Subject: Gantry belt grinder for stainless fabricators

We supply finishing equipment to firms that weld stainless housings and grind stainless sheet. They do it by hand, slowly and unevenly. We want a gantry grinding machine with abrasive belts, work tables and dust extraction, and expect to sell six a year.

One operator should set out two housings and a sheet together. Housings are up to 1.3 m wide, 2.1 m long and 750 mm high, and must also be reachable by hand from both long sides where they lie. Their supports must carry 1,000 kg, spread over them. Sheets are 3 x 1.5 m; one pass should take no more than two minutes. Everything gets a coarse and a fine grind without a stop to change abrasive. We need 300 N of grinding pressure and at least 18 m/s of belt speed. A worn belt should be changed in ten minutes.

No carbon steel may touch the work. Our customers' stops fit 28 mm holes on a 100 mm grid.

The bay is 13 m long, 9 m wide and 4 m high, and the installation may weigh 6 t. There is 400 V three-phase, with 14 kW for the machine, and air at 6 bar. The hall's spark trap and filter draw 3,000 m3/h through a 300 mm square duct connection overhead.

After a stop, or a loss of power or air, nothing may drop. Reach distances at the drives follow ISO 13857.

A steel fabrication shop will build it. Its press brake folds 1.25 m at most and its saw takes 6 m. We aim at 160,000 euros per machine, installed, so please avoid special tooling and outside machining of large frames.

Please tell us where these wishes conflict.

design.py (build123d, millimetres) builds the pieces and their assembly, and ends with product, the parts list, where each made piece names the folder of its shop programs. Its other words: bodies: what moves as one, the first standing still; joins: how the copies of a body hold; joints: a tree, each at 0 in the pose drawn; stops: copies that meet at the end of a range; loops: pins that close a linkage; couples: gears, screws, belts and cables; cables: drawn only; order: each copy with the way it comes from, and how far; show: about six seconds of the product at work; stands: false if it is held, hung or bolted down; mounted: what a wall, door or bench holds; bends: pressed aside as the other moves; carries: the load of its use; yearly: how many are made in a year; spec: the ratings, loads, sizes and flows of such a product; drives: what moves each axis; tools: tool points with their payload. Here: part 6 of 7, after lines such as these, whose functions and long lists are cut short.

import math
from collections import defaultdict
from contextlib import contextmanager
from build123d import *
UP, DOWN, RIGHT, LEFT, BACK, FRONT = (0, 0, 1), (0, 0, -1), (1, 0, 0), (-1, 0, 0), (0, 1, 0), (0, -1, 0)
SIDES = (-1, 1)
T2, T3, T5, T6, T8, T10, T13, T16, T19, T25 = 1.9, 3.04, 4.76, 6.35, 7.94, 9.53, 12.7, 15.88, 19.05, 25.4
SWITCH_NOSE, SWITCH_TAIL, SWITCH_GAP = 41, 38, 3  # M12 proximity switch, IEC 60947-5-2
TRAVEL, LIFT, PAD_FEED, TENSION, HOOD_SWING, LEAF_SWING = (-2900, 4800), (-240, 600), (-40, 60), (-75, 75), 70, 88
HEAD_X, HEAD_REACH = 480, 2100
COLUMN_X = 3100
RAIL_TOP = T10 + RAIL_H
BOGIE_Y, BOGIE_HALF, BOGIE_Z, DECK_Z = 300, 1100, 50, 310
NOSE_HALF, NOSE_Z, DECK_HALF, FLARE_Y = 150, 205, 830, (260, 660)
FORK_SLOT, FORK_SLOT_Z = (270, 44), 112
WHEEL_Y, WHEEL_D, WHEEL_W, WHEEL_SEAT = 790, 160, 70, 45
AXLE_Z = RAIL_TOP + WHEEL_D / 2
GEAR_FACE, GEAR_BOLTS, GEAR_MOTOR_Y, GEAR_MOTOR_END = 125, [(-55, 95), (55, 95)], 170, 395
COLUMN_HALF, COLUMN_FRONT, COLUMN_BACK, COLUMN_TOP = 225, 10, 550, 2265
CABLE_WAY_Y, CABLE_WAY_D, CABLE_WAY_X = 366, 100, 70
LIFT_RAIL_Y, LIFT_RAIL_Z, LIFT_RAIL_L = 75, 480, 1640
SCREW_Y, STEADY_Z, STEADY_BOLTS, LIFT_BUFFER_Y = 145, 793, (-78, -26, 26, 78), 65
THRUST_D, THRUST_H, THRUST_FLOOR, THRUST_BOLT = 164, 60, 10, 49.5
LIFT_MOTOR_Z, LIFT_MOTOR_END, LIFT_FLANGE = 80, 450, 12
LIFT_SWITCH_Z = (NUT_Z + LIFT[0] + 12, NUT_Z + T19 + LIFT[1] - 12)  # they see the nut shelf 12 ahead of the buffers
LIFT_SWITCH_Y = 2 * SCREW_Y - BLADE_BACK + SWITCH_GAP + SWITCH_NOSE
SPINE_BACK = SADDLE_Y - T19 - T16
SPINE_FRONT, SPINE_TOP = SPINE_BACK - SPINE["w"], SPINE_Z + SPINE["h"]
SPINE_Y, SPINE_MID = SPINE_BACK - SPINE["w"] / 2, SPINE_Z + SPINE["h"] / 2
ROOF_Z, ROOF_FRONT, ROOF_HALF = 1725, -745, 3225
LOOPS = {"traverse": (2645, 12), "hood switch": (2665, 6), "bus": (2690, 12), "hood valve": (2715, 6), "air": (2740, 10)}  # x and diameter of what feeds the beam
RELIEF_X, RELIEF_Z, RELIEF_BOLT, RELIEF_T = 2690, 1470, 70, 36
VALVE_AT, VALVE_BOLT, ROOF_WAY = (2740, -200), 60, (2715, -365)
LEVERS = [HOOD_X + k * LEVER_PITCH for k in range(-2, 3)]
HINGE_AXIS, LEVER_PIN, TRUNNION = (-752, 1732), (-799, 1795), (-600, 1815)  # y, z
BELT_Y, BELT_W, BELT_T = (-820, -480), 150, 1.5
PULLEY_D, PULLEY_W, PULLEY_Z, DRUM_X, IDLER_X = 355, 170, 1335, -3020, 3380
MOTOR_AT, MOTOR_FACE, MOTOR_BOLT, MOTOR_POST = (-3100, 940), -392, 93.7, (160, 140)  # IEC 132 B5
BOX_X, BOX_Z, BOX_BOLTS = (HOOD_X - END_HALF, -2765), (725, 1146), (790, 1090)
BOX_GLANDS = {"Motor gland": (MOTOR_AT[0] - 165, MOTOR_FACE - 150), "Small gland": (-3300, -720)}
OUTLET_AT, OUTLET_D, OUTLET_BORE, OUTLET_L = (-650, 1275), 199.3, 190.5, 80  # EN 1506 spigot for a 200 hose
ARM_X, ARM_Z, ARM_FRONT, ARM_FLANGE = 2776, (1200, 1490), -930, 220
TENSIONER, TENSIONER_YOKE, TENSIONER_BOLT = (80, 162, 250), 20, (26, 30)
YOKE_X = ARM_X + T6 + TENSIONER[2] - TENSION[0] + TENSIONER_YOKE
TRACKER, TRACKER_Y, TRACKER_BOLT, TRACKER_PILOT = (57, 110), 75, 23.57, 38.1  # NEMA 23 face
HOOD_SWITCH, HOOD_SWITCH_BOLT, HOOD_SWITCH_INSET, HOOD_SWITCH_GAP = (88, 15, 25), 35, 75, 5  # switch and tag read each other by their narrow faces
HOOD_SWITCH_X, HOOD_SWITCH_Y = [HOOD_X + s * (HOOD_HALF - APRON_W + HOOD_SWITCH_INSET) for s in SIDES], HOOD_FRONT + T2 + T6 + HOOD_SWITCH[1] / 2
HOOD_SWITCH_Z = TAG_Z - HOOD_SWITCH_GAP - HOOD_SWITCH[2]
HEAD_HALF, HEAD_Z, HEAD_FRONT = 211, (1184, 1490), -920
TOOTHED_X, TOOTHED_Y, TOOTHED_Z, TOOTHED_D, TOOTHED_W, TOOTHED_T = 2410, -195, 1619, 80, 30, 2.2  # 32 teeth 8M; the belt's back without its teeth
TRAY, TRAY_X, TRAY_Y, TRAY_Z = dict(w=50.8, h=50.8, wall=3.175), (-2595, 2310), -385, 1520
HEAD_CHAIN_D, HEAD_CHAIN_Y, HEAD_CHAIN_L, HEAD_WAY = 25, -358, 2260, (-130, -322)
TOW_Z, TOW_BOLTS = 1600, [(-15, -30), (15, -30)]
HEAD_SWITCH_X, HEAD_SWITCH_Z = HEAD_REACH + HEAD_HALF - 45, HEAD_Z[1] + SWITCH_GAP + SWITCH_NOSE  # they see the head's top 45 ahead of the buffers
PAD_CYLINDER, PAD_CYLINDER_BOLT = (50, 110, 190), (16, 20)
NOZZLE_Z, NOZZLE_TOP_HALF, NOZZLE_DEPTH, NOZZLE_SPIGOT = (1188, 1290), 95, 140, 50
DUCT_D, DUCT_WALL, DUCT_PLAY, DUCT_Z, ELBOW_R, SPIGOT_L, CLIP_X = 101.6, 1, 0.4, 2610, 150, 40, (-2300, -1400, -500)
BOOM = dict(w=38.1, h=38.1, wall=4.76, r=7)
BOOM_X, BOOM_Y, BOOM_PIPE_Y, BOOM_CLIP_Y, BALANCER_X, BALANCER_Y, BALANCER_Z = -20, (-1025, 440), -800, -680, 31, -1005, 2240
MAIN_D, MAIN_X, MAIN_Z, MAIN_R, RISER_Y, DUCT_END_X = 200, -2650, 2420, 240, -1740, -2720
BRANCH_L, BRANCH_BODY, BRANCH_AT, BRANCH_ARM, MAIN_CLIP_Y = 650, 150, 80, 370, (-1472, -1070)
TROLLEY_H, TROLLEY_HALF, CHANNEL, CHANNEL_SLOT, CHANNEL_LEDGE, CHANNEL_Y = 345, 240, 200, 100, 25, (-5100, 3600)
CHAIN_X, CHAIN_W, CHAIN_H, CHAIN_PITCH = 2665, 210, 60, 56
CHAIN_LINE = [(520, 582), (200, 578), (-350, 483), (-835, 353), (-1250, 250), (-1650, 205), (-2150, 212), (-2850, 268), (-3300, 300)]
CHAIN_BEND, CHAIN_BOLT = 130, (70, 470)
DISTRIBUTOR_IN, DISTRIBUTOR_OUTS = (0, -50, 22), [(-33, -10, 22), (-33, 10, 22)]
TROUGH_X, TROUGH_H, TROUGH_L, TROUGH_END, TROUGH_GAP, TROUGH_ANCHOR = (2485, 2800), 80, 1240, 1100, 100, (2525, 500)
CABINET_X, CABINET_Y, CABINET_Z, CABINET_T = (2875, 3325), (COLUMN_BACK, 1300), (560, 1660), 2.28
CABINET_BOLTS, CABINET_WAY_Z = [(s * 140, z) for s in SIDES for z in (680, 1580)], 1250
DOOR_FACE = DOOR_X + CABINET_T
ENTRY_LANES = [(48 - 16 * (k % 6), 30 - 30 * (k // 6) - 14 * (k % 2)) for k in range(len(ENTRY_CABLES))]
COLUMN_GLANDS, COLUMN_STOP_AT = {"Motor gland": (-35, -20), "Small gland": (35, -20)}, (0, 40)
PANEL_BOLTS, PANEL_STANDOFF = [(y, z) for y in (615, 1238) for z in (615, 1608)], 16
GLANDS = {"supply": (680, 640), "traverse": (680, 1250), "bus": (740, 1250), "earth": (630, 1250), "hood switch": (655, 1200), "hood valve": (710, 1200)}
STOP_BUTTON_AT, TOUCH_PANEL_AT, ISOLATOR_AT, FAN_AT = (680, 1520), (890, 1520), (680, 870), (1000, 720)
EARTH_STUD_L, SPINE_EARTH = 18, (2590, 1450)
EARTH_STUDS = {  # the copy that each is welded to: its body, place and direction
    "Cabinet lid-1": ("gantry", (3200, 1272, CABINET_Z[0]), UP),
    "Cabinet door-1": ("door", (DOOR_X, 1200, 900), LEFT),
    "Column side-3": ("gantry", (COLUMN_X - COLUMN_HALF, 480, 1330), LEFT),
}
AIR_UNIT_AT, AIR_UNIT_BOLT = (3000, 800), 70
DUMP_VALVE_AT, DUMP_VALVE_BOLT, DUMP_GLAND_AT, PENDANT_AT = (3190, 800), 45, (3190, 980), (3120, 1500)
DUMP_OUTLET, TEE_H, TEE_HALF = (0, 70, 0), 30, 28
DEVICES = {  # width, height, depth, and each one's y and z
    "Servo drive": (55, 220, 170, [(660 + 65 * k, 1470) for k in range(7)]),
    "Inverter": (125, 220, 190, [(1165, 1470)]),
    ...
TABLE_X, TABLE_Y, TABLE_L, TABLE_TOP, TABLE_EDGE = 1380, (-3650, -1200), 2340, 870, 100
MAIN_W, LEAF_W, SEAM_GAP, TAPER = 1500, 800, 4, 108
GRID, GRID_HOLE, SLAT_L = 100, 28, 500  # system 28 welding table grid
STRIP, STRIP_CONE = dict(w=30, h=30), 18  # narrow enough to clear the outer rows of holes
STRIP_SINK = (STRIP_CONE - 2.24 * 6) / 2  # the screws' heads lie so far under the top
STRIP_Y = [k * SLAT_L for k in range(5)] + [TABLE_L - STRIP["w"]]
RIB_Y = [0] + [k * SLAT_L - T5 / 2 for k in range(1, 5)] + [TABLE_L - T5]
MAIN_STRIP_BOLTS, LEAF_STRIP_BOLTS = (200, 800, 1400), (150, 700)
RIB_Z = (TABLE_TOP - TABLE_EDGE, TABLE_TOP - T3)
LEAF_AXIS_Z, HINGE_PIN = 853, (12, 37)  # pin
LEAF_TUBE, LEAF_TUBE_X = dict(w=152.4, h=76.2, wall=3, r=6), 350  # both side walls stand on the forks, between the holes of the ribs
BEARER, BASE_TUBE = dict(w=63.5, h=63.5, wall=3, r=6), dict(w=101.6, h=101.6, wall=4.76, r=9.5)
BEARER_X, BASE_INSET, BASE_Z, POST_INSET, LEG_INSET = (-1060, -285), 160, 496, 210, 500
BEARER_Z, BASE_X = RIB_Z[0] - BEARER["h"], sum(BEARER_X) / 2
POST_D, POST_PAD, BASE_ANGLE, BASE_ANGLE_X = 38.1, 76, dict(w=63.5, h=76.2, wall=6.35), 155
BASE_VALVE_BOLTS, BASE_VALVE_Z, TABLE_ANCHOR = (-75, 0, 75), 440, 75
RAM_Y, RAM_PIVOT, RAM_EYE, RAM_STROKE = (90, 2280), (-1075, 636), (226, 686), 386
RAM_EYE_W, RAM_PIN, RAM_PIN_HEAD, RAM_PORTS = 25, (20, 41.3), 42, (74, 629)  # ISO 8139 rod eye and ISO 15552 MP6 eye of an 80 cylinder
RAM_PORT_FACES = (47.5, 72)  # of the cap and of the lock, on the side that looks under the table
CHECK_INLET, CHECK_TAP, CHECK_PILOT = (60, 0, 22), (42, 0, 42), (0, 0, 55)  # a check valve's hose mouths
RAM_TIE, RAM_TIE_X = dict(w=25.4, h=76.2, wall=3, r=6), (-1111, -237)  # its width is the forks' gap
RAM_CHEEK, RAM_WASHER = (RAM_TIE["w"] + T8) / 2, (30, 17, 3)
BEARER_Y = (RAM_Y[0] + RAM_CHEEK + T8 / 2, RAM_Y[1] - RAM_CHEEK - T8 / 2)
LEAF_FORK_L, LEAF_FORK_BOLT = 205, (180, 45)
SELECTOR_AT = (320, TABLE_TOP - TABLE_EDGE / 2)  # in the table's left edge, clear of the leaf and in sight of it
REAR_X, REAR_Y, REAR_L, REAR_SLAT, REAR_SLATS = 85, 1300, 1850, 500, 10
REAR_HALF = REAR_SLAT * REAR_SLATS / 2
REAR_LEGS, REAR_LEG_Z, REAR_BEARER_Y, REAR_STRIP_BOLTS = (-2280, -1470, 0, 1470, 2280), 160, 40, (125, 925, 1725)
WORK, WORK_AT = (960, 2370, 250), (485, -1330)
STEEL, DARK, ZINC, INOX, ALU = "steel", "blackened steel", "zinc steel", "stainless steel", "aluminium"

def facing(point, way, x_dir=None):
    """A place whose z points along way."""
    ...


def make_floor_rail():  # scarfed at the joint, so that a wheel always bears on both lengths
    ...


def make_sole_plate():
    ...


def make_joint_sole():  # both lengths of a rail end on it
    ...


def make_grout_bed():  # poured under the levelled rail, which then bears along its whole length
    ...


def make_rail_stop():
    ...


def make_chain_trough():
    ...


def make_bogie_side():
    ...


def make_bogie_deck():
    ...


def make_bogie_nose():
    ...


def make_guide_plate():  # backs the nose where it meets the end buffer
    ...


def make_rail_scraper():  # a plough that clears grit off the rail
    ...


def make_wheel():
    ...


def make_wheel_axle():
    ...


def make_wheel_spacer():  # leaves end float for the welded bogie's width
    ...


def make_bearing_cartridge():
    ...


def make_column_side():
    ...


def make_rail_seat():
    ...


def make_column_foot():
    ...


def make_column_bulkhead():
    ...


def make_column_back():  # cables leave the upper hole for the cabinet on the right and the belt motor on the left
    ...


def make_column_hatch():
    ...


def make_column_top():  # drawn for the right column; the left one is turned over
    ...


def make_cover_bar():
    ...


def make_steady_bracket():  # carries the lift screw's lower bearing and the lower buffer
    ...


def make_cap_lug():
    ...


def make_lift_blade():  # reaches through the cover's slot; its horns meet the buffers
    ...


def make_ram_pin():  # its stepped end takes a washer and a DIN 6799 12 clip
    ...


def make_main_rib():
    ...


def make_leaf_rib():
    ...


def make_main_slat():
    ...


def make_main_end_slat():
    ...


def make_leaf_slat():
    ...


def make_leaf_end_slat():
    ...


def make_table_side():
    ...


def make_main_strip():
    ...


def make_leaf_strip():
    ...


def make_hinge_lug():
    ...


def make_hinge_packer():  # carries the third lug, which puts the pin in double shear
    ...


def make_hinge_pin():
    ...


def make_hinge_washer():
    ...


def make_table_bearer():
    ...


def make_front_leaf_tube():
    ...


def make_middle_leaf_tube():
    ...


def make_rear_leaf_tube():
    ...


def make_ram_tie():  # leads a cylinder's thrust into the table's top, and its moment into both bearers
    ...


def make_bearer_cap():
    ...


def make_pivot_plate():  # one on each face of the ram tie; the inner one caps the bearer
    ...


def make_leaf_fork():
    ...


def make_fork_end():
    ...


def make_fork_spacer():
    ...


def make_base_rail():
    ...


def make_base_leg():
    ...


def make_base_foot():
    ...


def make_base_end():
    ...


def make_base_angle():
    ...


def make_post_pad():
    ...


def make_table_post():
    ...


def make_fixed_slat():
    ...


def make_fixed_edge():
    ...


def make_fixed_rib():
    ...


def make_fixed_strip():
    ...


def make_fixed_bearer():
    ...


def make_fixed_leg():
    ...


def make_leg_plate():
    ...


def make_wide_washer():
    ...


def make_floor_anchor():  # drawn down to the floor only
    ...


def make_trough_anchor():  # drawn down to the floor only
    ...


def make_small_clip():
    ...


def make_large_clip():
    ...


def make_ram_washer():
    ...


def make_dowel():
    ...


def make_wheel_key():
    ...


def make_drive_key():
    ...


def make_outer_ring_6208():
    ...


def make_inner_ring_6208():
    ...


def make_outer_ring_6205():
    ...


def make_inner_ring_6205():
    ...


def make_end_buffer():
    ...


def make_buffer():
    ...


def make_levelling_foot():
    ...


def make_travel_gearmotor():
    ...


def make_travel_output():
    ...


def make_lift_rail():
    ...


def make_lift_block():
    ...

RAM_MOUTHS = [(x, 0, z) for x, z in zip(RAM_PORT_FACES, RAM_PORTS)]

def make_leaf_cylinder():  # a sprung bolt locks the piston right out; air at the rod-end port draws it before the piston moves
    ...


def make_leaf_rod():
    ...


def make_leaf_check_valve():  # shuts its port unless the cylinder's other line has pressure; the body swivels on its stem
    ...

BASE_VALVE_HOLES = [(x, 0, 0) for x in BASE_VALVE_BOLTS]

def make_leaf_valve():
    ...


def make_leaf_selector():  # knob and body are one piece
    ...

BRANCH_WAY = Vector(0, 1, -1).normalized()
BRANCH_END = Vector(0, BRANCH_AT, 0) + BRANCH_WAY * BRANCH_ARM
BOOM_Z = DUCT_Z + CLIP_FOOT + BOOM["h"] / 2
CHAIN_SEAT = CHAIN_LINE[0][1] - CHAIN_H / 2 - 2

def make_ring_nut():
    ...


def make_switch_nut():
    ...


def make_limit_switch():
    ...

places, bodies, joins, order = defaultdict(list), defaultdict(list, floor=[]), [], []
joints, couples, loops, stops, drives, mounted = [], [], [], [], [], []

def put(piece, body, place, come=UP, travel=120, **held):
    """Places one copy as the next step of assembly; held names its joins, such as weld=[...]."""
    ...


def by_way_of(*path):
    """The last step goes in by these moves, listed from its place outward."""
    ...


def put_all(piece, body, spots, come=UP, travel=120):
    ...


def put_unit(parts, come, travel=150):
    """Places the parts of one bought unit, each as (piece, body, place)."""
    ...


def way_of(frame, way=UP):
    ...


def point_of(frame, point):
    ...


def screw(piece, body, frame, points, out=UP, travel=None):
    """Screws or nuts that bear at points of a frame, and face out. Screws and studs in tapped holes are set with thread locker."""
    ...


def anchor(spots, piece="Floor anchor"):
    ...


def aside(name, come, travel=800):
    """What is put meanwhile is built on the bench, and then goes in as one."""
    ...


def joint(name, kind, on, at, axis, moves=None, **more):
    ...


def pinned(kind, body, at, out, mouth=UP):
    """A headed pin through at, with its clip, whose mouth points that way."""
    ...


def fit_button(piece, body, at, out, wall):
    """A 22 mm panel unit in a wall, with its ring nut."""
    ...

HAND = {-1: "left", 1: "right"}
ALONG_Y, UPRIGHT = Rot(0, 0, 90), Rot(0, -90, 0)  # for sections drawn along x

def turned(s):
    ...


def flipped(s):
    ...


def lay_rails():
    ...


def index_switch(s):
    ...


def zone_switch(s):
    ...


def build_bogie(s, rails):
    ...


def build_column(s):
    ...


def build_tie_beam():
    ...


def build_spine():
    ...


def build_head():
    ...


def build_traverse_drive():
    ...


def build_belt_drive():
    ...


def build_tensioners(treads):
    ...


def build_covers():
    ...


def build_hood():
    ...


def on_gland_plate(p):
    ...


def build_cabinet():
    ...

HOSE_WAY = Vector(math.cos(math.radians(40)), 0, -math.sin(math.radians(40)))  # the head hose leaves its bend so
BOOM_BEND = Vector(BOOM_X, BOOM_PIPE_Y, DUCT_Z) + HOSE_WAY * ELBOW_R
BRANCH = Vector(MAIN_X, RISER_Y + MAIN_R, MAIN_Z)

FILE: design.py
def build_extraction():
    seats = [Pos(x, CABLE_WAY_Y, DUCT_Z) for x in CLIP_X]
    clips = put_all("Pipe clip", "gantry", seats)
    with aside("cross duct", UP):
        across = put("Cross duct", "gantry", facing((DUCT_END_X + ELBOW_R, CABLE_WAY_Y, DUCT_Z), RIGHT), clamp=clips)
        put("Duct bend", "gantry", Pos(DUCT_END_X + ELBOW_R, CABLE_WAY_Y - ELBOW_R, DUCT_Z) * Rot(0, 0, 90), LEFT, glue=[across])
    corner = put("Duct bend", "gantry", Pos(BOOM_X - ELBOW_R, CABLE_WAY_Y - ELBOW_R, DUCT_Z), glue=[across])
    by_way_of((SPIGOT_L + 1, 0, 0), (0, -300, 0))
    for seat in seats:
        put("Pipe strap", "gantry", seat * flipped(-1), clamp=[across])
    seat = facing((BOOM_X, BOOM_CLIP_Y, DUCT_Z), DOWN, BACK)
    clip = put("Pipe clip", "gantry", seat, DOWN)
    forward = put("Boom duct", "gantry", facing((BOOM_X, BOOM_PIPE_Y, DUCT_Z), BACK), FRONT, glue=[corner], clamp=[clip])
    put("Pipe strap", "gantry", seat * flipped(-1), DOWN, clamp=[forward])
    put("Duct bend", "gantry", facing(BOOM_BEND, HOSE_WAY.cross(Vector(BACK)), -HOSE_WAY), FRONT, glue=[forward])
    hook = Pos(BOOM_X + BOOM["w"] / 2 + T13, BALANCER_Y, BOOM_Z)
    put("Hose balancer", "gantry", hook, FRONT)
    screw("Cap screw M8x16", "gantry", hook, [(4, 0, 0)], RIGHT)
    seats = [facing((MAIN_X, y, MAIN_Z), DOWN, BACK) for y in MAIN_CLIP_Y]
    clips = [put(f"{name} clip", "gantry", seat, DOWN) for name, seat in zip(("Main", "Branch"), seats)]
    branch = put("Duct branch", "gantry", Pos(BRANCH), DOWN, clamp=clips)
    for s, name, seat in zip(SIDES, ("Main", "Branch"), seats):
        put(f"{name} strap", "gantry", seat * flipped(-1), clamp=[branch])
        by_way_of((0, 0, -60), (0, 200 * s, 0))
    bend = put("Main bend", "gantry", facing(BRANCH + Vector(0, 0, MAIN_R), RIGHT, FRONT), FRONT, glue=[branch])
    riser, slot = Pos(MAIN_X, RISER_Y, MAIN_Z + MAIN_R), Pos(MAIN_X, 0, MAIN_Z + MAIN_R + TROLLEY_H + 1)
    connector = put("Duct sleeve", "gantry", riser * Pos(0, 0, 2), clamp=[bend])
    ends = [slot * Pos(0, y) * turned(-s) for y, s in zip(CHANNEL_Y, SIDES)]
    with aside("channel", UP):  # it hangs from the ceiling and leads by an adapter to the hall's 300 duct, spark trap and filter, which are all left out
        mounted.append(put_unit([("Slotted channel", "floor", ends[0])] + [("Channel lip", "floor", end) for end in ends], UP)[0])
        carriage, _ = put_unit([("Suction carriage", "gantry", riser), ("Suction frame", "gantry", riser)], FRONT, 3800)
    joins.append([connector, carriage, "clamp"])
    for piece, body, tip, way, spigot_of in (
            ("Hose clip", "head", Vector(HEAD_X, HEAD_FRONT - NOZZLE_DEPTH / 2, NOZZLE_Z[1] + NOZZLE_SPIGOT), UP, "Nozzle spigot-1"),
            ("Hose clip", "gantry", BRANCH + Vector(0, BRANCH_L, 0), BACK, branch),
            ("Bend hose clip", "gantry", Vector(DUCT_END_X, CABLE_WAY_Y - ELBOW_R - SPIGOT_L, DUCT_Z), FRONT, "Duct bend-1"),
            ("Bend hose clip", "gantry", BOOM_BEND + Vector(0, -ELBOW_R, 0) + HOSE_WAY * SPIGOT_L, HOSE_WAY, "Duct bend-3"),
            ("Large hose clip", "gantry", BRANCH + BRANCH_END, BRANCH_WAY, branch),
            ("Large hose clip", "beam", Vector(BOX_X[0] - OUTLET_L, *OUTLET_AT), LEFT, "Outlet spigot-1")):
        put(piece, body, facing(tip, way), way, 60 if body == "head" else 200, clamp=[spigot_of])


def fasten_strips(body, frame, spots):
    screw("Sunk screw M6x40", body, frame * Pos(0, 0, TABLE_TOP + STRIP["h"] - STRIP_SINK), spots)
    screw("Lock nut M6", body, frame * Pos(0, 0, RIB_Z[1]), spots, DOWN, 170)


def table_half(frame, s, body):
    """The welded top of the main table (s = -1) or of its leaf."""
    kind, width = ("Main", MAIN_W) if s < 0 else ("Leaf", LEAF_W)
    side = put("Table side", body, frame * Pos(s * (width - T5 / 2), 0) * ALONG_Y)
    ribs = [put(f"{kind} rib", body, frame * Pos(0, y + T5 / 2) * turned(s), weld=[side]) for y in RIB_Y]
    for k, out in ((1, -1), (4, 1)):
        beside = lambda y: frame * Pos(0, RIB_Y[k] + T5 / 2 - out * y, LEAF_AXIS_Z) * turned(s)
        put("Hinge lug", body, beside(s * (T5 + T10) / 2), weld=[ribs[k]])
        if s < 0:
            packer = put("Hinge packer", body, beside((T5 + T13) / 2), weld=[ribs[k]])
            put("Hinge lug", body, beside(T13 + (T5 + T10) / 2), weld=[packer])
    if s > 0:
        tubes = [put(f"{name} leaf tube", body, frame * Pos(LEAF_TUBE_X, RIB_Y[k] + T5, RIB_Z[0] + 10 + LEAF_TUBE["h"] / 2) * ALONG_Y, weld=ribs[k:k + 2])
                 for k, name in enumerate(("Front", "Middle", "Middle", "Middle", "Rear"))]
        for y, above in zip(RAM_Y, (tubes[0], tubes[-1])):
            eye = frame * Pos(RAM_EYE[0], y, RAM_EYE[1])
            cheeks = [put("Leaf fork", body, eye * Pos(0, k * RAM_CHEEK), DOWN, weld=[above]) for k in SIDES]
            put("Fork end", body, eye * Pos(LEAF_FORK_L, 0), RIGHT, weld=cheeks)
    slats = [put(f"{kind} slat" if k < 4 else f"{kind} end slat", body, frame * Pos(0, k * SLAT_L, TABLE_TOP - T3 / 2) * flipped(s), weld=ribs[k:k + 2]) for k in range(5)]
    return ribs, slats


def weld_ram_anchor(frame, y, inward, bearers):
    """The cross member at one end of the bearers, with the two plates on which a leaf cylinder pivots."""
    pivot = frame * Pos(RAM_PIVOT[0], y, RAM_PIVOT[1])
    caps = [put("Pivot plate", "floor", pivot * Pos(0, inward * RAM_CHEEK), weld=bearers[:1]),
            put("Bearer cap", "floor", frame * Pos(BEARER_X[1], y + inward * RAM_CHEEK), weld=bearers[1:])]
    tie = put("Ram tie", "floor", frame * Pos(RAM_TIE_X[0], y, RIB_Z[1] - RAM_TIE["h"] / 2), weld=caps)
    put("Pivot plate", "floor", pivot * Pos(0, -inward * RAM_CHEEK), weld=[tie])
    return tie


def ram_ends(y):
    """The pivot and the rod's eye of the leaf cylinder at y."""
    return [Vector(TABLE_X + x, y, z) for x, z in (RAM_PIVOT, RAM_EYE)]


check_valves = {}  # each leaf cylinder's pair, cap end first; their inlets face each other


def fit_ram(leaf, name, y, inward):
    case, rod, (pivot, eye), out = f"{leaf} {name} cylinder", f"{leaf} {name} rod", ram_ends(y), (0, -inward, 0)
    place, bolt = facing(pivot, eye - pivot, (0, inward, 0)), facing(eye + Vector(LEAF_FORK_BOLT[0], 0, LEAF_FORK_BOLT[1]), out)
    put("Fork spacer", leaf, bolt * Pos(0, 0, -RAM_TIE["w"] / 2), DOWN)
    screw("Bolt M12x60", leaf, bolt, [(0, 0, RAM_CHEEK + T8 / 2)])
    screw("Lock nut M12", leaf, bolt, [(0, 0, -RAM_CHEEK - T8 / 2)], DOWN)
    ram = put_unit([("Leaf cylinder", case, place), ("Leaf rod", rod, place)], DOWN, 110)
    pinned("Ram", "floor", pivot, out)
    pinned("Ram", leaf, eye, out)
    check_valves[case] = [place * facing(mouth, RIGHT, inlet) for mouth, inlet in zip(RAM_MOUTHS, (UP, DOWN))]
    put_all("Leaf check valve", case, check_valves[case])
    by_way_of((0, 20 * inward, 0), (0, 0, -90), (0, -400 * inward, 0))
    joint(case, "hinge", "floor", pivot, BACK)
    joint(rod, "slide", case, (pivot + eye) / 2, (eye - pivot).normalized(), range=(-RAM_STROKE, 0))
    loops.append({"between": [rod, leaf], "at": list(eye), "axis": BACK})
    return ram

def build_table(number, y):
    frame, leaf = Pos(TABLE_X, y), f"leaf {number}"
    joint(leaf, "hinge", "floor", (TABLE_X, y + SLAT_L, LEAF_AXIS_Z), BACK, range=(0, LEAF_SWING))
    ends = lambda inset: (inset, TABLE_L - inset)
    rails, posts, feet = [], [], []
    with aside(f"table {number}", LEFT):
        for x in BEARER_X:
            legs = []
            for at, s in zip(ends(LEG_INSET), SIDES):
                feet.append(frame * Pos(x, at) * Rot(0, 0, math.copysign(90, BASE_X - x)))
                mounted.append(put("Base foot", "floor", feet[-1]))
                legs.append(put("Base leg", "floor", frame * Pos(x, at, T10) * UPRIGHT, weld=mounted[-1:]))
            rails.append(put("Base rail", "floor", frame * Pos(x, BASE_INSET, BASE_Z - BASE_TUBE["h"] / 2) * ALONG_Y, weld=legs))
            for at in ends(POST_INSET):
                pad = put("Post pad", "floor", frame * Pos(x, at, BASE_Z), weld=rails[-1:])
                posts.append(put("Table post", "floor", frame * Pos(x, at, BASE_Z + T13), weld=[pad]))  # 309L filler
        plates = [put("Base end", "floor", frame * Pos(BASE_X, at, BASE_Z), (0, s, 0), weld=rails) for at, s in zip(ends(BASE_INSET - T10 / 2), SIDES)]
        for s in SIDES:
            put("Base angle", "floor", frame * Pos(BASE_X + s * BASE_ANGLE_X, TABLE_L / 2, BASE_Z) * Rot(0, 0, -90 * s), weld=plates)
        bearers = [put("Table bearer", "floor", frame * Pos(x, BEARER_Y[0], BEARER_Z + BEARER["h"] / 2) * ALONG_Y, weld=posts[2 * k:2 * k + 2]) for k, x in enumerate(BEARER_X)]
        ties = [weld_ram_anchor(frame, at, -s, bearers) for at, s in zip(RAM_Y, SIDES)]
        with aside(f"table top {number}", UP):
            ribs, slats = table_half(frame, -1, "floor")
        joins.extend([slat, tie, "weld"] for slat, tie in zip((slats[0], slats[-1]), ties))  # stitch welds
        joins.extend([rib, bearer, "weld"] for rib in ribs[1:-1] for bearer in bearers)
        with aside(leaf, RIGHT):
            table_half(frame, 1, leaf)
        for k, out in ((1, FRONT), (4, BACK)):
            at = Vector(TABLE_X, y + RIB_Y[k] + T5 / 2, LEAF_AXIS_Z)
            put("Hinge washer", "floor", facing(at, out) * Pos(0, 0, -2.25), DOWN)
            pinned("Hinge", "floor", at - Vector(out) * T13 / 2, out)
        for s, kind, body, bolts in ((-1, "Main", "floor", MAIN_STRIP_BOLTS), (1, "Leaf", leaf, LEAF_STRIP_BOLTS)):
            rows = [at + STRIP["w"] / 2 for at in STRIP_Y]
            put_all(f"{kind} strip", body, [frame * Pos(0, at, TABLE_TOP) * turned(s) for at in rows])
            fasten_strips(body, frame, [(s * x, at) for at in rows for x in bolts])
        valve = frame * Pos(BASE_X, BASE_INSET, BASE_VALVE_Z)
        put("Leaf valve", "floor", valve, DOWN)
        screw("Button screw M8x20", "floor", valve * Pos(0, -T10), BASE_VALVE_HOLES, FRONT)
        fit_button("Leaf selector", "floor", (TABLE_X - MAIN_W, y + SELECTOR_AT[0], SELECTOR_AT[1]), LEFT, T5)
        rams = [fit_ram(leaf, name, y + at, -s) for name, at, s in zip(("front", "rear"), RAM_Y, SIDES)]
    anchor([place * Pos(0, TABLE_ANCHOR, T10) for place in feet])
    drives.append({"joint": leaf, "by": rams[0], "rated": 960, "peak": 1050, "speed": 15, "brake": True})


def build_fixed_table():
    frame = Pos(REAR_X, REAR_Y)
    with aside("fixed table", BACK):
        bearers = []
        for y in (REAR_BEARER_Y, REAR_L - REAR_BEARER_Y):
            bearers.append(put("Fixed bearer", "floor", frame * Pos(-REAR_HALF, y, BEARER_Z + BEARER["h"] / 2)))
            for x in REAR_LEGS:
                leg = put("Fixed leg", "floor", frame * Pos(x, y, REAR_LEG_Z) * UPRIGHT, DOWN, weld=bearers[-1:])
                put("Leg plate", "floor", frame * Pos(x, y, REAR_LEG_Z - T16), DOWN, weld=[leg])
        seams = [k * REAR_SLAT - REAR_HALF for k in range(REAR_SLATS + 1)]
        ribs = [put("Fixed rib", "floor", frame * Pos(x, T5) * ALONG_Y, weld=bearers) for x in (seams[0] + T5 / 2, *seams[1:-1], seams[-1] - T5 / 2)]
        for y, way in ((T5 / 2, FRONT), (REAR_L - T5 / 2, BACK)):
            put("Fixed edge", "floor", frame * Pos(-REAR_HALF, y), way, weld=ribs[:6])
            put("Fixed edge", "floor", frame * Pos(0, y), way, weld=ribs[5:])
        for k, x in enumerate(seams[:-1]):
            put("Fixed slat", "floor", frame * Pos(x + REAR_SLAT / 2, 0, RIB_Z[1]), weld=ribs[k:k + 2])
        rows = [seams[0] + STRIP["w"] / 2] + [x - STRIP["w"] / 2 for x in seams[1:]]
        put_all("Fixed strip", "floor", [frame * Pos(x, 0, TABLE_TOP) * ALONG_Y for x in rows])
        fasten_strips("floor", frame, [(x, y) for x in rows for y in REAR_STRIP_BOLTS])
        feet = [(x, y) for x in REAR_LEGS for y in (REAR_BEARER_Y, REAR_L - REAR_BEARER_Y)]
        screw("Lock nut M16", "floor", frame * Pos(0, 0, REAR_LEG_Z - T16), feet, DOWN)
        mounted.extend(put_all("Levelling foot", "floor", [frame * Pos(*p) for p in feet], DOWN))  # they only stand on the floor


joint("travel", "slide", "floor", (COLUMN_X, BOGIE_Y, RAIL_TOP), BACK, "gantry", range=TRAVEL)
joint("lift", "slide", "gantry", (0, LIFT_RAIL_Y, SPINE_MID), UP, "beam", range=LIFT)
joint("traverse", "slide", "beam", (HEAD_X, SPINE_FRONT, SPINE_MID), RIGHT, "head", range=(-HEAD_REACH - HEAD_X, HEAD_REACH - HEAD_X))
drives.append({"joint": "travel", "by": ["Travel gearmotor-1", "Travel output-1"], "rated": 4300, "peak": 4500, "speed": 250, "brake": True})
drives.append({"joint": "lift", "by": ["Lift gearmotor-1", "Lift output-1"], "rated": 21000, "peak": 42000, "speed": 25, "brake": True})
stops.extend({"joint": "travel", "at": TRAVEL[k % 2], "between": [f"Bogie nose-{k + 1}", f"End buffer-{k + 1}"]} for k in range(4))

for number, front_edge in enumerate(TABLE_Y, 1):
    build_table(number, front_edge)
build_fixed_table()
floor_rails = lay_rails()
for side in SIDES:
    build_bogie(side, floor_rails[side])
    build_column(side)
build_tie_beam()
build_spine()
build_head()
build_traverse_drive()
build_tensioners(build_belt_drive())
build_covers()
build_hood()
build_cabinet()
build_extraction()
put("Workpiece", "floor", Pos(*WORK_AT, TABLE_TOP + STRIP["h"]), FRONT, rests=[f"Main strip-{k}" for k in range(6, 12)])

# ---------------------------------------------------------------- cables and hoses

# 400 V three-phase, 40 A, in 10 mm2: floor chain, terminal row, isolator, main breaker, line filter, two contactors in series, branch breakers.
#     Each servo drive has its own 6 A breaker and 1.5 mm2 feed, and the inverter 25 A and 4 mm2.
# Earth: from the terminal row to a stud each on cabinet, door, column and spine, and by a core of its cable to each motor.
# 24 V, 20 A: from the power supply, ahead of the contactors, through three 6 A breakers to the PLC (with touch panel, valve terminal and
#     tracking actuators), to the safety controller (with receiver, its switches and valves, the drives' logic and the motor brakes) and to the fan.
# Air, 6 bar: floor chain, service unit, dump valve, valve terminal, and from there to both ends of each hood and tension cylinder and to the top of
#     each pad cylinder. Pilot check valves hold the hood and the belts' tension when the air is dumped.
#     The tables have air only through the dump valve: from the tee in its outlet a black hose runs back through the floor chain to the distributor,
#     and one from there to each leaf valve. The selector in the table's edge pilots that valve only while it is held. A pilot check valve in each
#     port of the leaf cylinders shuts when the selector is let go or the air is dumped, and so holds the leaf at any angle.
# Servo drives 1 to 4 (3 A, 9 A peak) run the travel motors, 5 and 6 the lift motors and 7 the traverse motor;
#     one orange hybrid cable each carries power, brake and encoder.
# The inverter (18 A) runs the belt motor by a black cable that has its thermistor cores, and brakes into the resistor.
# A grey bus cable runs from the PLC through the seven servo drives to the inverter, and another to the safety controller.
# The four lift limit switches go to PLC inputs, and so does a switch on each bogie that counts the rail's anchors, against wheel slip and skew.
# The two traverse limit switches, two belt-break switches and two tracking actuators go to the valve terminal's bus module, and by its grey cable
#     to the PLC. The operator trims each belt's tracking from the radio pendant while it runs; the axes move only while he holds its grip.
# Yellow cables have two channels and end at the safety controller. In: both hood switches, the zone switch in each column, the stop buttons on
#     the door and on the left column, and the pendant's receiver. Out: safe torque off of all eight drives, both contactors, dump valve, hood valve.
# A stop button dumps the air, so that the springs lift the pads and the leaves stand, and has the drives brake; 3 s later torque is taken off and the contactors drop.
# The hood is locked by its cylinders: its valve is fed only with the torque off and the beam in the zone. An open hood switch keeps the torque off.
# Every line enters the abrasive belts' loops from behind, so that the belts slip off to the front once the head's hose is unclipped.
cables = []
EARTH, ORANGE, RUBBER, SIGNAL, AIR, HOSE = "#8fb52c plastic", "#e07a2c plastic", "black rubber", "#8a8c90 plastic", "#2c5fd0 plastic", "#c4c4cc plastic"
SAFETY = "#d8b820 plastic"


def stations(legs):
    """Points with the body of each; a name among the points starts that body."""
    out = []
    for item in legs:
        if isinstance(item, str):
            body = item
        else:
            out.append((body, Vector(item)))
    return out


def cable(d, finish, through):
    cables.append({"d": d, "finish": finish, "through": [[body, [round(c, 2) for c in p], [round(c, 4) for c in way.normalized()]] for body, p, way in through]})


def laid(d, finish, *legs, bend=0):
    """A cable in straight runs, with bends of four diameters' radius or more."""
    spots = stations(legs)
    through = [(*spots[0], spots[1][1] - spots[0][1])]
    for k, ((_, before), (body, p), (_, after)) in enumerate(zip(spots, spots[1:], spots[2:])):
        a, b = p - before, after - p
        room = min(a.length * (0.49 if k else 0.95), b.length * (0.49 if k < len(spots) - 3 else 0.95))
        reach = min(max(4 * d, bend) * math.tan(math.radians(a.get_angle(b) / 2)), room)
        through += [(body, p - a.normalized() * reach, a), (body, p + b.normalized() * reach, b)]
    cable(d, finish, through + [(*spots[-1], spots[-1][1] - spots[-2][1])])


def draped(d, finish, start, end, *legs):
    """A hose that hangs in a smooth curve, with its direction at each end."""
    spots = stations(legs)
    ways = [Vector(start), *((p - a).normalized() + (b - p).normalized() for (_, a), (_, p), (_, b) in zip(spots, spots[1:], spots[2:])), Vector(end)]
    cable(d, finish, [(*spot, way) for spot, way in zip(spots, ways)])


def terminal(name, k=0, end=-1, side=-1):
    """A terminal at the lower or upper end of a unit in the cabinet; side runs from -1 to 1 along the row."""
    wide, high, deep, spots = DEVICES[name]
    return Vector(CABINET_X[0] + CABINET_T + PANEL_STANDOFF + T5 + deep + 10, spots[k][0] + side * (wide / 2 - 10), spots[k][1] + end * (high / 2 - 12))


SAFETY_WAYS = {1: ("door stop", "hood switch", "hood valve", "left hood switch", "left stop", "torque off", "bus", "supply"),
               -1: ("left zone", "right zone", "dump valve", "spare", "first contactor", "second contactor", "spare", "receiver")}


def safety(use):
    """The safety controller's terminal for that use."""
    end = 1 if use in SAFETY_WAYS[1] else -1
    return terminal("Safety controller", 0, end, SAFETY_WAYS[end].index(use) / 3.5 - 1)


def link(d, finish, a, b):
    """A wire between two terminals of the mounting panel."""
    x = max(a.X, b.X, safety("bus").X) + 5 * d
    laid(d, finish, "gantry", a, (x, a.Y, a.Z), (x, b.Y, b.Z), b)


def into_column(start, lane, y):
    """From a terminal through the entry plate into the right column, in a lane of its own, as far as y."""
    x, z, out = COLUMN_X + ENTRY_LANES[lane][0], CABINET_WAY_Z + ENTRY_LANES[lane][1], CABINET_X[1] - 70
    return [start, (out, start.Y, start.Z), (out, start.Y, z), (x, start.Y, z), (x, y, z)]


def over_the_top(way, lane):
    """On up the right column, through the tie beam, and a little way down the left one."""
    x, y, _ = way[-1]
    top_x, z = COLUMN_X + CABLE_WAY_X + 20, COLUMN_TOP + 90 + 16 * lane
    return way + [(x, y, 1500), (top_x, y, 2000), (top_x, y, z), (-top_x, y, z), (-top_x, y, 2050)]


def wire_panel():
    main = [terminal("Terminal row", 0, 1), terminal("Isolator"), terminal("Isolator", 0, 1), terminal("Breaker row", 0, 1, -0.5), terminal("Breaker row"), terminal("Line filter"),
            terminal("Line filter", 0, 1), terminal("Contactor", 0, 1), terminal("Contactor"), terminal("Contactor", 1, -1, 1), terminal("Contactor", 1, 1), terminal("Branch breakers", 0, -1, 1)]
    for a, b in zip(main[::2], main[1::2]):
        link(15, RUBBER, a, b)
    for k in range(7):
        link(9, RUBBER, terminal("Branch breakers", 0, 1, k / 3.5 - 1), terminal("Servo drive", k, -1, 1))
    link(13, RUBBER, terminal("Branch breakers", 0, 1, 1), terminal("Inverter", 0, -1, -0.3))
    link(8, RUBBER, terminal("Inverter", 0, -1, 1), terminal("Brake resistor", 0, 1, 1))
    link(9, RUBBER, terminal("Breaker row", 0, -1, 0), terminal("Power supply"))
    link(9, SIGNAL, terminal("Power supply", 0, -1, 1), terminal("Breaker row", 0, 1, 1))
    link(7, SIGNAL, terminal("Breaker row", 0, -1, 0.5), terminal("Controller", 0, 1, 0.7))
    link(7, SIGNAL, terminal("Breaker row", 0, -1, 0.75), safety("supply"))
    link(5, SIGNAL, terminal("Controller", 0, 1, 1), safety("bus"))
    for d, finish, start, side in ((5, SIGNAL, terminal("Controller", 0, 1), -1), (8, SAFETY, safety("torque off"), 1)):
        chain = [start] + [terminal("Servo drive", k, 1, side) for k in range(7)] + [terminal("Inverter", 0, 1, side)]
        for a, b in zip(chain, chain[1:]):
            link(d, finish, a, b)
    for use, end in (("first contactor", terminal("Contactor", 0, 1, 1)), ("second contactor", terminal("Contactor", 1, 1, 1)), ("receiver", terminal("Pendant receiver", 0, 1))):
        link(5, SAFETY, safety(use), end)


def wire_cabinet():
    # What goes to the door hangs in a loop beside its hinges
    for k, ((y, z), depth, finish, end) in enumerate(((STOP_BUTTON_AT, 45, SAFETY, safety("door stop")), (TOUCH_PANEL_AT, 40, SIGNAL, terminal("Controller", 0, 1, 0.4)),
                                                      ((FAN_AT[0] + 75, FAN_AT[1] + 75), 90, SIGNAL, terminal("Breaker row", 0, -1, 1)))):
        x, hinge = DOOR_FACE - depth - 30 - 15 * k, CABINET_Y[1] - 85 + 10 * k
        laid(6, finish, "door", (DOOR_FACE - depth, y, z), (x, y, z), (x, hinge, z), (x, hinge, z - 170), "gantry", (3140, hinge, z - 170), (3140, hinge, z), (3140, end.Y, z), (3140, end.Y, end.Z), end)
    shell, door, column = (Vector(at) + Vector(way) * EARTH_STUD_L for _, at, way in EARTH_STUDS.values())
    spine = Vector(SPINE_EARTH[0], SPINE_BACK + EARTH_STUD_L, SPINE_EARTH[1])
    bar, (y, z) = [terminal("Terminal row", 0, -1, 1) - Vector(0, 20 * k, 0) for k in range(3)], GLANDS["earth"]
    laid(6, EARTH, "gantry", bar[0], (shell.X, bar[0].Y, bar[0].Z), (shell.X, shell.Y, shell.Z + 40), shell)
    laid(6, EARTH, "gantry", bar[1], (3100, bar[1].Y, bar[1].Z), (3100, door.Y, 600), "door", (3280, door.Y, 600), (3280, door.Y, door.Z), door)
    laid(6, EARTH, "gantry", bar[2], (3130, bar[2].Y, bar[2].Z), (3130, y, z), (2815, y, z), (2815, column.Y, column.Z), column)
    laid(6, EARTH, "gantry", column, (2780, column.Y, column.Z), (2700, 800, 1220), (spine.X, 700, 1130), (spine.X, 20, 1130), "beam", (spine.X, 20, spine.Z), spine, bend=60)
    chain_end, (y, z), inlet = Vector(CHAIN_X, CHAIN_BOLT[1] - 60, CHAIN_SEAT + 20), GLANDS["supply"], terminal("Terminal row")
    laid(18, RUBBER, "gantry", chain_end, (CHAIN_X, 560, chain_end.Z), (CHAIN_X, y, z), (3050, y, z), (3050, inlet.Y, inlet.Z), inlet)
    (port, dump), wall, low = (Vector(x, CABINET_Y[1] + 38, z) for x, z in (AIR_UNIT_AT, DUMP_VALVE_AT)), CABINET_X[0] - 12, chain_end.Z - 3
    laid(12, AIR, "gantry", chain_end + Vector(35, 0, -3), (CHAIN_X + 35, 600, low), (wall, 760, low), (wall, port.Y, low), (wall, port.Y, port.Z), port - Vector(58, 0, 0))
    laid(12, AIR, "gantry", port + Vector(58, 0, 0), dump - Vector(33, 0, 0))
    to_tables, to_beam = (point_of(places["Air tee"][0], (s * TEE_HALF, 0, TEE_H)) for s in SIDES)
    laid(10, AIR, "gantry", to_beam, (to_beam.X, to_beam.Y, 1320), (2800, to_beam.Y, 1320), (2800, 900, 1320),
         *beam_loop("air"), (LOOPS["air"][0], VALVE_AT[1] + 45, LOOP_TOP), bend=60)
    # The tables' hose runs beside the supply hose along the cabinet, and in a lane of its own through the chain, to whose ends it is tied
    end, (y, z) = point_of(places["Air distributor"][0], DISTRIBUTOR_IN), CHAIN_LINE[-1]
    laid(10, "black plastic", "gantry", to_tables, (to_tables.X, to_tables.Y, low), (wall - 25, to_tables.Y, low), (wall - 25, 820, low), (end.X, 600, low), (end.X, CHAIN_BOLT[1], low),
         *((end.X, *p) for p in CHAIN_LINE[1:-1]), (end.X, y - CHAIN_BEND, z + 22), (end.X, y - CHAIN_BEND, end.Z), "floor", end, bend=CHAIN_BEND)
    (x, z), start = DUMP_GLAND_AT, safety("dump valve")
    laid(6, SAFETY, "gantry", start, (x, start.Y, start.Z), (x, start.Y, z), (x, dump.Y + 22, z), dump + Vector(0, 22, 80))


LOOP_TOP = ROOF_Z + 50


def beam_loop(name):
    """A loop that hangs beside the right column, and rises through the clamp on the spine to above the roof."""
    x, y = LOOPS[name][0], SPINE_BACK + RELIEF_T / 2
    return [(x, 620, 1090), (x, y, 1090), "beam", (x, y, RELIEF_Z - 40), (x, y, LOOP_TOP)]


def box_loop(piece, way, out):
    """Down the left column, through its gland, and in a hanging loop to the gland in the motor box's floor."""
    at, y, (box_x, box_y) = on_gland_plate(COLUMN_GLANDS[piece]), way[-1][1], BOX_GLANDS[piece]
    return [*way, (at.X, y, 1500), (at.X, y, at.Z), (at.X, 700 + out, at.Z), (-3460 - out, 700 + out, at.Z - 100), (-3460 - out, 300, 800), (-3420 - out, -20, 420 - out),
            (box_x, box_y + 120, 400 - out), "beam", (box_x, box_y, 560)]


def wire_gantry():
    for k, (s, end) in enumerate((s, end) for s in SIDES for end in SIDES):
        y = CABLE_WAY_Y + end * (20 + 8 * s)
        way = into_column(terminal("Servo drive", k), k, y)
        way = over_the_top(way, k) + [(-COLUMN_X - 20, y, 1500)] if s < 0 else way + [(way[-1][0], y, 900), (COLUMN_X, y, 600)]
        x, wheel, plug_z = way[-1][0], BOGIE_Y + end * WHEEL_Y, AXLE_Z + GEAR_MOTOR_Y + 56
        beside, plug_x = s * (COLUMN_X - COLUMN_HALF - 55), s * (COLUMN_X - NOSE_HALF - GEAR_MOTOR_END + 32)
        laid(12, ORANGE, "gantry", *way, (x, y, FORK_SLOT_Z), (beside, y, FORK_SLOT_Z), (beside, wheel - end * 380, FORK_SLOT_Z),
             (beside, wheel - end * 130, plug_z), (plug_x, wheel - end * 130, plug_z), (plug_x, wheel - end * 33, plug_z))
    for k, s in enumerate(SIDES, 4):
        y, x, z = CABLE_WAY_Y + 44 * s, s * (COLUMN_X + CABLE_WAY_X + 20), COLUMN_TOP + THRUST_H + LIFT_MOTOR_Z + 76
        way = into_column(terminal("Servo drive", k), k, y)
        way = over_the_top(way, k)[:-3] + [(abs(x), y, z)] + [(x, y, z)] * (s < 0)
        laid(12, ORANGE, "gantry", *way, (x, 232, z), (s * (COLUMN_X - 195), 232, z), (s * (COLUMN_X - 195), SCREW_Y + 30, z))
    way = over_the_top(into_column(terminal("Inverter"), 6, CABLE_WAY_Y + 60), 6)
    laid(16, RUBBER, "gantry", *box_loop("Motor gland", way, 0), (*BOX_GLANDS["Motor gland"], MOTOR_AT[1] - 62), bend=100)
    way, switch = over_the_top(into_column(safety("left hood switch"), 13, CABLE_WAY_Y + 24), 8), (HOOD_SWITCH_X[0], HOOD_SWITCH_Y)
    laid(6, SAFETY, "gantry", *box_loop("Small gland", way, 25), (*BOX_GLANDS["Small gland"], 800), (BOX_GLANDS["Small gland"][0], -900, 800), (switch[0], -900, 770), (*switch, 900),
         (*switch, HOOD_SWITCH_Z - HOOD_SWITCH[2] / 2), bend=50)
    way, button = over_the_top(into_column(safety("left stop"), 16, CABLE_WAY_Y + 34), 10), on_gland_plate(COLUMN_STOP_AT)
    laid(6, SAFETY, "gantry", *way, (button.X, way[-1][1], 1500), (button.X, way[-1][1], button.Z), button - Vector(0, 45, 0))
    for s, lane in zip(SIDES, (14, 15)):
        y, plug = CABLE_WAY_Y - 24, zone_switch(s) + Vector(0, SWITCH_TAIL, 0)
        way = into_column(safety(f"{HAND[s]} zone"), lane, y)
        laid(5, SAFETY, "gantry", *(over_the_top(way, 9) if s < 0 else way), (plug.X, y, plug.Z), plug)
    for k, (s, z) in enumerate((s, z) for s in SIDES for z in LIFT_SWITCH_Z):
        y = CABLE_WAY_Y + (-3, 3, -70, -90)[k]
        way = into_column(terminal("Controller") + Vector(0, 25 * k, 0), 8 + k, y)
        way = over_the_top(way, 2 + k) if s < 0 else way
        laid(5, SIGNAL, "gantry", *way, (way[-1][0], y, z + (100 if s < 0 else math.copysign(100, CABINET_WAY_Z - z))), (s * COLUMN_X, 330, z), (s * COLUMN_X, LIFT_SWITCH_Y + SWITCH_TAIL, z))
    for s, lane in zip(SIDES, (7, 12)):
        y, plug = CABLE_WAY_Y - 36, index_switch(s) + Vector(0, 0, SWITCH_TAIL)
        way = into_column(terminal("Controller") + Vector(0, 112 + 12 * s, 0), lane, y)
        way = over_the_top(way, lane) if s < 0 else way + [(way[-1][0], y, 900)]
        laid(5, SIGNAL, "gantry", *way, (s * COLUMN_X, y, 600), (s * COLUMN_X, y, 240), (plug.X, 0, 240), (plug.X, plug.Y, 170), plug)
    (x, y), beside, z = (ROOF_WAY[0] - 35, ROOF_WAY[1] + 3), HOOD_SWITCH_X[1] - 80, HOOD_SWITCH_Z - 5
    for name, start, finish, onward in (
            ("traverse", terminal("Servo drive", 6), ORANGE, [(LOOPS["traverse"][0], TOOTHED_Y, LOOP_TOP), (TOOTHED_X + 62.5, TOOTHED_Y, LOOP_TOP)]),
            ("bus", terminal("Controller", 0, -1, 1), SIGNAL, [(LOOPS["bus"][0], VALVE_AT[1] + 45, LOOP_TOP)]),
            ("hood valve", safety("hood valve"), SAFETY, [(LOOPS["hood valve"][0], VALVE_AT[1] + 45, LOOP_TOP)]),
            ("hood switch", safety("hood switch"), SAFETY, [(LOOPS["hood switch"][0], -260, LOOP_TOP), (x, y, LOOP_TOP), (x, y, z), (beside, y, z), (beside, HOOD_SWITCH_Y, z),
                                                            (HOOD_SWITCH_X[1] - HOOD_SWITCH[0] / 2, HOOD_SWITCH_Y, z)])):
        (lane, d), (gland_y, gland_z) = LOOPS[name], GLANDS[name]
        laid(d, finish, "gantry", start, (3150, start.Y, start.Z), (3150, start.Y - 60, gland_z - 20), (3010, gland_y, gland_z), (lane, gland_y, gland_z), *beam_loop(name), *onward, bend=6 * d)


def wire_beam():
    wx, wy = ROOF_WAY

    def down(k):
        """From the valve terminal's front through the roof, in one of twelve lanes."""
        x, y, z = wx - 27 + 11 * (k % 6), wy + 14 - 22 * (k // 6), ROOF_Z + 30 + 18 * (k // 6)
        return ["beam", (x, VALVE_AT[1] - 45, z), (x, y, z)], x, y

    def across(k):
        """Over the roof to its left end, and through it."""
        x, y, z = wx + 55 + 12 * k, wy + 25 - 10 * k, ROOF_Z + 14
        return ["beam", (x, VALVE_AT[1] - 45, z), (x, y + 55, z), (2600, y + 55, ROOF_Z + 4), (2500, y, ROOF_Z + 4), (-2500, y, ROOF_Z + 4), (60 - wx, y, ROOF_Z + 30), (-wx, y, ROOF_Z + 30)], -wx, y

    for s, (way, x, y) in zip(SIDES, (across(0), down(0))):
        laid(5, SIGNAL, *way, (x, y, 1642), (s * HEAD_SWITCH_X, HEAD_CHAIN_Y, 1642), (s * HEAD_SWITCH_X, HEAD_CHAIN_Y, HEAD_SWITCH_Z + SWITCH_TAIL))
    for k, belt in enumerate(BELT_Y):
        (way, x, y), at = down(3 + k), YOKE_X - 90 + 20 * k
        laid(6, SIGNAL, *way, (x, y, 1545 + 10 * k), (at, y, 1545 + 10 * k), (at, y, 1435), f"{('front', 'rear')[k]} tension", (at, belt + TRACKER_Y, 1435), (at, belt + TRACKER_Y, PULLEY_Z + TRACKER[0] / 2))
    lines = [(8, AIR, 20), (4, SIGNAL, 190), (8, AIR, 225)]  # cap end, belt-break switch and rod end, along a tension cylinder
    for k, (belt, (d, finish, along)) in enumerate((belt, line) for belt in BELT_Y for line in lines):
        (way, x, y), out, z, at = down(6 + k), 3100 + 12 * k, 1455 + 10 * (k % 3), ARM_X + T6 + along
        laid(d, finish, *way, (x, y, 1570 + 10 * k), (out, y, 1570 + 10 * k), (out, y, z), (out, belt + 12 * (k % 3 - 1), z), (at, belt + 12 * (k % 3 - 1), z),
             (at, belt + 12 * (k % 3 - 1), PULLEY_Z + TENSIONER[1] / 2))
    lower, upper, tow = TRAY_Z + TRAY["wall"] + HEAD_CHAIN_D / 2, TOW_Z + HEAD_CHAIN_D / 2, HEAD_X
    turn = (tow + HEAD_CHAIN_L) / 2
    laid(HEAD_CHAIN_D, "black plastic", "beam", (0, HEAD_CHAIN_Y, lower), (turn, HEAD_CHAIN_Y, lower), "head", (turn, HEAD_CHAIN_Y, upper), (tow, HEAD_CHAIN_Y, upper))
    for k, (s, belt) in enumerate(zip(SIDES, BELT_Y), 1):
        (way, x, y), lane, z = down(k), TRAY_Y + 8, 1553 + 4 * s
        laid(6, AIR, *way, (x, y, z), (2400, lane, z), (-30, lane, z), (-150, lane, z + 32), (-150, HEAD_CHAIN_Y + 4 * s, lower), (0, HEAD_CHAIN_Y + 4 * s, lower))
        x, y, inlet = HEAD_X + HEAD_WAY[0], HEAD_WAY[1] + 4 * s, HEAD_Z[1] - T5 - 24 - 4 * s
        laid(6, AIR, "head", (tow, HEAD_CHAIN_Y + 4 * s, upper), (x + 70, y, upper), (x, y, upper), (x, y, inlet), (x, belt, inlet), (HEAD_X - PAD_CYLINDER[0] / 2, belt, inlet))
    for k, x in enumerate(LEVERS, 1):
        pivot = facing((x, *TRUNNION), Vector(0, *LEVER_PIN) - Vector(0, *TRUNNION), RIGHT)
        for s, way in zip(SIDES, ([(95, 0, -180), (27, 0, -180)], [(70, -60, -130), (0, -60, -70), (0, -60, -17), (0, -27, -17)])):  # shuts, opens
            start, y = Vector(VALVE_AT[0] - 78 + 26 * k, VALVE_AT[1] - 42, ROOF_Z + 95 + 15 * s), -425 - 14 * k - 3.5 * s
            run = [(2500, y, ROOF_Z + 4), (x + 160, y, ROOF_Z + 4)] if x < start.X else [(x - 50, y, ROOF_Z + 10), (x + 150, y, ROOF_Z + 10), (x + 150, y + 50, ROOF_Z + 70)]
            laid(6, AIR, "beam", start, (start.X, y, start.Z), *run, f"hood cylinder {k}", *((pivot * Pos(*p)).position for p in way))

def lay_hoses():
    hang = Vector(BOOM_X + BOOM["w"] / 2 + T13 + BALANCER_X, BALANCER_Y - 50, 1950)
    # The head's hose is a stretch hose, 2.5 m at rest and 4 m pulled out; the spirals of all three are earthed under their clips, and are drawn smooth
    draped(100, HOSE, HOSE_WAY, DOWN, "gantry", BOOM_BEND + Vector(0, -ELBOW_R, 0) + HOSE_WAY * SPIGOT_L, (250, -1040, 2320), (345, -1130, 2030), (250, -1170, 1885), hang,
           "beam", (-115, -1110, 1700), (-125, -1200, 1400), "head", (30, -1260, 1250), (230, -1220, 1375), (390, -1100, 1450), (HEAD_X, HEAD_FRONT - NOZZLE_DEPTH / 2, NOZZLE_Z[1] + NOZZLE_SPIGOT))
    laid(2, STEEL, "gantry", (hang.X, BALANCER_Y, BALANCER_Z - 85), hang + Vector(0, 0, 50))
    draped(100, HOSE, FRONT, FRONT, "gantry", (DUCT_END_X, CABLE_WAY_Y - ELBOW_R - SPIGOT_L, DUCT_Z), (-2710, -350, 2470), BRANCH + Vector(0, BRANCH_L, 0))
    draped(200, HOSE, BRANCH_WAY, RIGHT, "gantry", BRANCH + BRANCH_END, (-2620, -1160, 1920), "beam", (-2630, -1290, 1640), (-2840, -1320, 1410), (-3160, -1280, 1270),
           (-3560, -1220, 1250), (-3720, -900, OUTLET_AT[1]), (BOX_X[0] - OUTLET_L, *OUTLET_AT))
    for number, y in enumerate(TABLE_Y, 1):
        valve = Vector(TABLE_X + BASE_X, y + BASE_INSET + 25, BASE_VALVE_Z + 75)
        lane, feed = TROUGH_X[0] - 20 * number, point_of(places["Air distributor"][0], DISTRIBUTOR_OUTS[number - 1])
        laid(8, AIR, "floor", feed, (lane, feed.Y, feed.Z), (lane, feed.Y - 240, 4), (valve.X + 10 * number, feed.Y - 240, 4), (valve.X + 10 * number, valve.Y + 120, 4),
             valve + Vector(10 * number, 120, 0), valve + Vector(10 * number, 25, 0))
        for name in ("front", "rear"):
            case = f"leaf {number} {name} cylinder"
            for s, check, other, face in zip(SIDES, check_valves[case], check_valves[case][::-1], RAM_PORT_FACES):
                inlet, x = point_of(check, CHECK_INLET), valve.X + s * (100 if name == "front" else 36)
                way = [valve + Vector(25 * s, -25, 0), valve + Vector(25 * s, -95, 0), (x, valve.Y - 95, valve.Z)] if name == "front" else [(x, valve.Y + 25, valve.Z)]
                laid(8, AIR, "floor", *way, (x, inlet.Y, valve.Z), case, inlet + way_of(check, RIGHT) * abs(inlet.X - x), inlet)
                # Each line pilots the check valve at the cylinder's other end
                lane_z, far = RAM_PORT_FACES[1] + CHECK_PILOT[2] + 25 - face, RAM_PORTS[1] - RAM_PORTS[0]
                run = [CHECK_TAP, (CHECK_TAP[0], 0, lane_z), (100, 12, lane_z), (far - 40, 12, lane_z), (far, 0, lane_z)]
                laid(4, AIR, case, *(point_of(check, p) for p in run), point_of(other, CHECK_PILOT))
        for k in (-1, 0, 1):  # the selector's feed and its two pilot lines
            start, x = Vector(TABLE_X - MAIN_W + 45, y + SELECTOR_AT[0] + 6 * k, SELECTOR_AT[1]), valve.X - 12 + 6 * k
            laid(4, AIR, "floor", start, (TABLE_X + BEARER_X[0] - 45, start.Y, start.Z), (TABLE_X + BEARER_X[0] - 45, start.Y, 600), (x, start.Y, 600), (x, start.Y, valve.Z), (x, valve.Y + 25, valve.Z))


wire_panel()
wire_cabinet()
wire_gantry()
wire_beam()
lay_hoses()


def copies(piece, shape):
    return [place * shape for place in places[piece]]


if __name__ == "__main__":
    assembly = Compound(children=[
        *copies("Base foot", make_base_foot()),  # Base foot
        *copies("Base leg", make_base_leg()),  # Base leg
        *copies("Base rail", make_base_rail()),  # Base rail
        *copies("Post pad", make_post_pad()),  # Post pad
        *copies("Table post", make_table_post()),  # Table post
        *copies("Base end", make_base_end()),  # Base end
        *copies("Base angle", make_base_angle()),  # Base angle
        *copies("Table bearer", make_table_bearer()),  # Table bearer
        *copies("Pivot plate", make_pivot_plate()),  # Pivot plate
        *copies("Bearer cap", make_bearer_cap()),  # Bearer cap
        *copies("Ram tie", make_ram_tie()),  # Ram tie
        *copies("Table side", make_table_side()),  # Table side
        *copies("Main rib", make_main_rib()),  # Main rib
        *copies("Hinge lug", make_hinge_lug()),  # Hinge lug
        *copies("Hinge packer", make_hinge_packer()),  # Hinge packer
        *copies("Main slat", make_main_slat()),  # Main slat
        *copies("Main end slat", make_main_end_slat()),  # Main end slat
        *copies("Leaf rib", make_leaf_rib()),  # Leaf rib
        *copies("Front leaf tube", make_front_leaf_tube()),  # Front leaf tube
        *copies("Middle leaf tube", make_middle_leaf_tube()),  # Middle leaf tube
        *copies("Rear leaf tube", make_rear_leaf_tube()),  # Rear leaf tube
        *copies("Leaf fork", make_leaf_fork()),  # Leaf fork
        *copies("Fork end", make_fork_end()),  # Fork end
        *copies("Leaf slat", make_leaf_slat()),  # Leaf slat
        *copies("Leaf end slat", make_leaf_end_slat()),  # Leaf end slat
        *copies("Hinge washer", make_hinge_washer()),  # Hinge washer
        *copies("Hinge pin", make_hinge_pin()),  # Hinge pin
        *copies("Small clip", make_small_clip()),  # Small clip
        *copies("Main strip", make_main_strip()),  # Main strip
        *copies("Leaf strip", make_leaf_strip()),  # Leaf strip
        *copies("Leaf valve", make_leaf_valve()),  # Leaf valve
        *copies("Leaf selector", make_leaf_selector()),  # Leaf selector
        *copies("Ring nut", make_ring_nut()),  # Ring nut
        *copies("Fork spacer", make_fork_spacer()),  # Fork spacer
        *copies("Leaf cylinder", make_leaf_cylinder()),  # Leaf cylinder
        *copies("Leaf rod", make_leaf_rod()),  # Leaf rod
        *copies("Leaf check valve", make_leaf_check_valve()),  # Leaf check valve
        *copies("Ram pin", make_ram_pin()),  # Ram pin
        *copies("Ram washer", make_ram_washer()),  # Ram washer
        *copies("Large clip", make_large_clip()),  # Large clip
        *copies("Floor anchor", make_floor_anchor()),  # Floor anchor
        *copies("Fixed bearer", make_fixed_bearer()),  # Fixed bearer
        *copies("Fixed leg", make_fixed_leg()),  # Fixed leg
        *copies("Leg plate", make_leg_plate()),  # Leg plate
        *copies("Fixed rib", make_fixed_rib()),  # Fixed rib
        *copies("Fixed edge", make_fixed_edge()),  # Fixed edge
        *copies("Fixed slat", make_fixed_slat()),  # Fixed slat
        *copies("Fixed strip", make_fixed_strip()),  # Fixed strip
        *copies("Levelling foot", make_levelling_foot()),  # Levelling foot
        *copies("Joint sole", make_joint_sole()),  # Joint sole
        *copies("Sole plate", make_sole_plate()),  # Sole plate
        *copies("Floor rail", make_floor_rail()),  # Floor rail
        *copies("Grout bed", make_grout_bed()),  # Grout bed
        *copies("Rail stop", make_rail_stop()),  # Rail stop
        *copies("End buffer", make_end_buffer()),  # End buffer
        *copies("Chain trough", make_chain_trough()),  # Chain trough
        *copies("Trough anchor", make_trough_anchor()),  # Trough anchor
        *copies("Bogie deck", make_bogie_deck()),  # Bogie deck
        *copies("Bogie side", make_bogie_side()),  # Bogie side
        *copies("Guide plate", make_guide_plate()),  # Guide plate
        *copies("Bogie nose", make_bogie_nose()),  # Bogie nose
        *copies("Dowel", make_dowel()),  # Dowel
        *copies("Rail scraper", make_rail_scraper()),  # Rail scraper
        *copies("Wide washer", make_wide_washer()),  # Wide washer
        *copies("Limit switch", make_limit_switch()),  # Limit switch
        *copies("Switch nut", make_switch_nut()),  # Switch nut
        *copies("Wheel", make_wheel()),  # Wheel
        *copies("Wheel axle", make_wheel_axle()),  # Wheel axle
        *copies("Wheel key", make_wheel_key()),  # Wheel key
        *copies("Wheel spacer", make_wheel_spacer()),  # Wheel spacer
        *copies("Outer ring 6208", make_outer_ring_6208()),  # Outer ring 6208
        *copies("Inner ring 6208", make_inner_ring_6208()),  # Inner ring 6208
        *copies("Bearing cartridge", make_bearing_cartridge()),  # Bearing cartridge
        *copies("Drive key", make_drive_key()),  # Drive key
        *copies("Travel gearmotor", make_travel_gearmotor()),  # Travel gearmotor
        *copies("Travel output", make_travel_output()),  # Travel output
        *copies("Column foot", make_column_foot()),  # Column foot
        *copies("Column side", make_column_side()),  # Column side
        *copies("Column bulkhead", make_column_bulkhead()),  # Column bulkhead
        *copies("Column back", make_column_back()),  # Column back
        *copies("Column top", make_column_top()),  # Column top
        *copies("Steady bracket", make_steady_bracket()),  # Steady bracket
        *copies("Cover bar", make_cover_bar()),  # Cover bar
        *copies("Cap lug", make_cap_lug()),  # Cap lug
        *copies("Rail seat", make_rail_seat()),  # Rail seat
        *copies("Column hatch", make_column_hatch()),  # Column hatch
        *copies("Lift rail", make_lift_rail()),  # Lift rail
        *copies("Lift block", make_lift_block()),  # Lift block
        *copies("Buffer", make_buffer()),  # Buffer
        *copies("Outer ring 6205", make_outer_ring_6205()),  # Outer ring 6205
        *copies("Inner ring 6205", make_inner_ring_6205()),  # Inner ring 6205
        *copies("Lift blade", make_lift_blade()),  # Lift blade
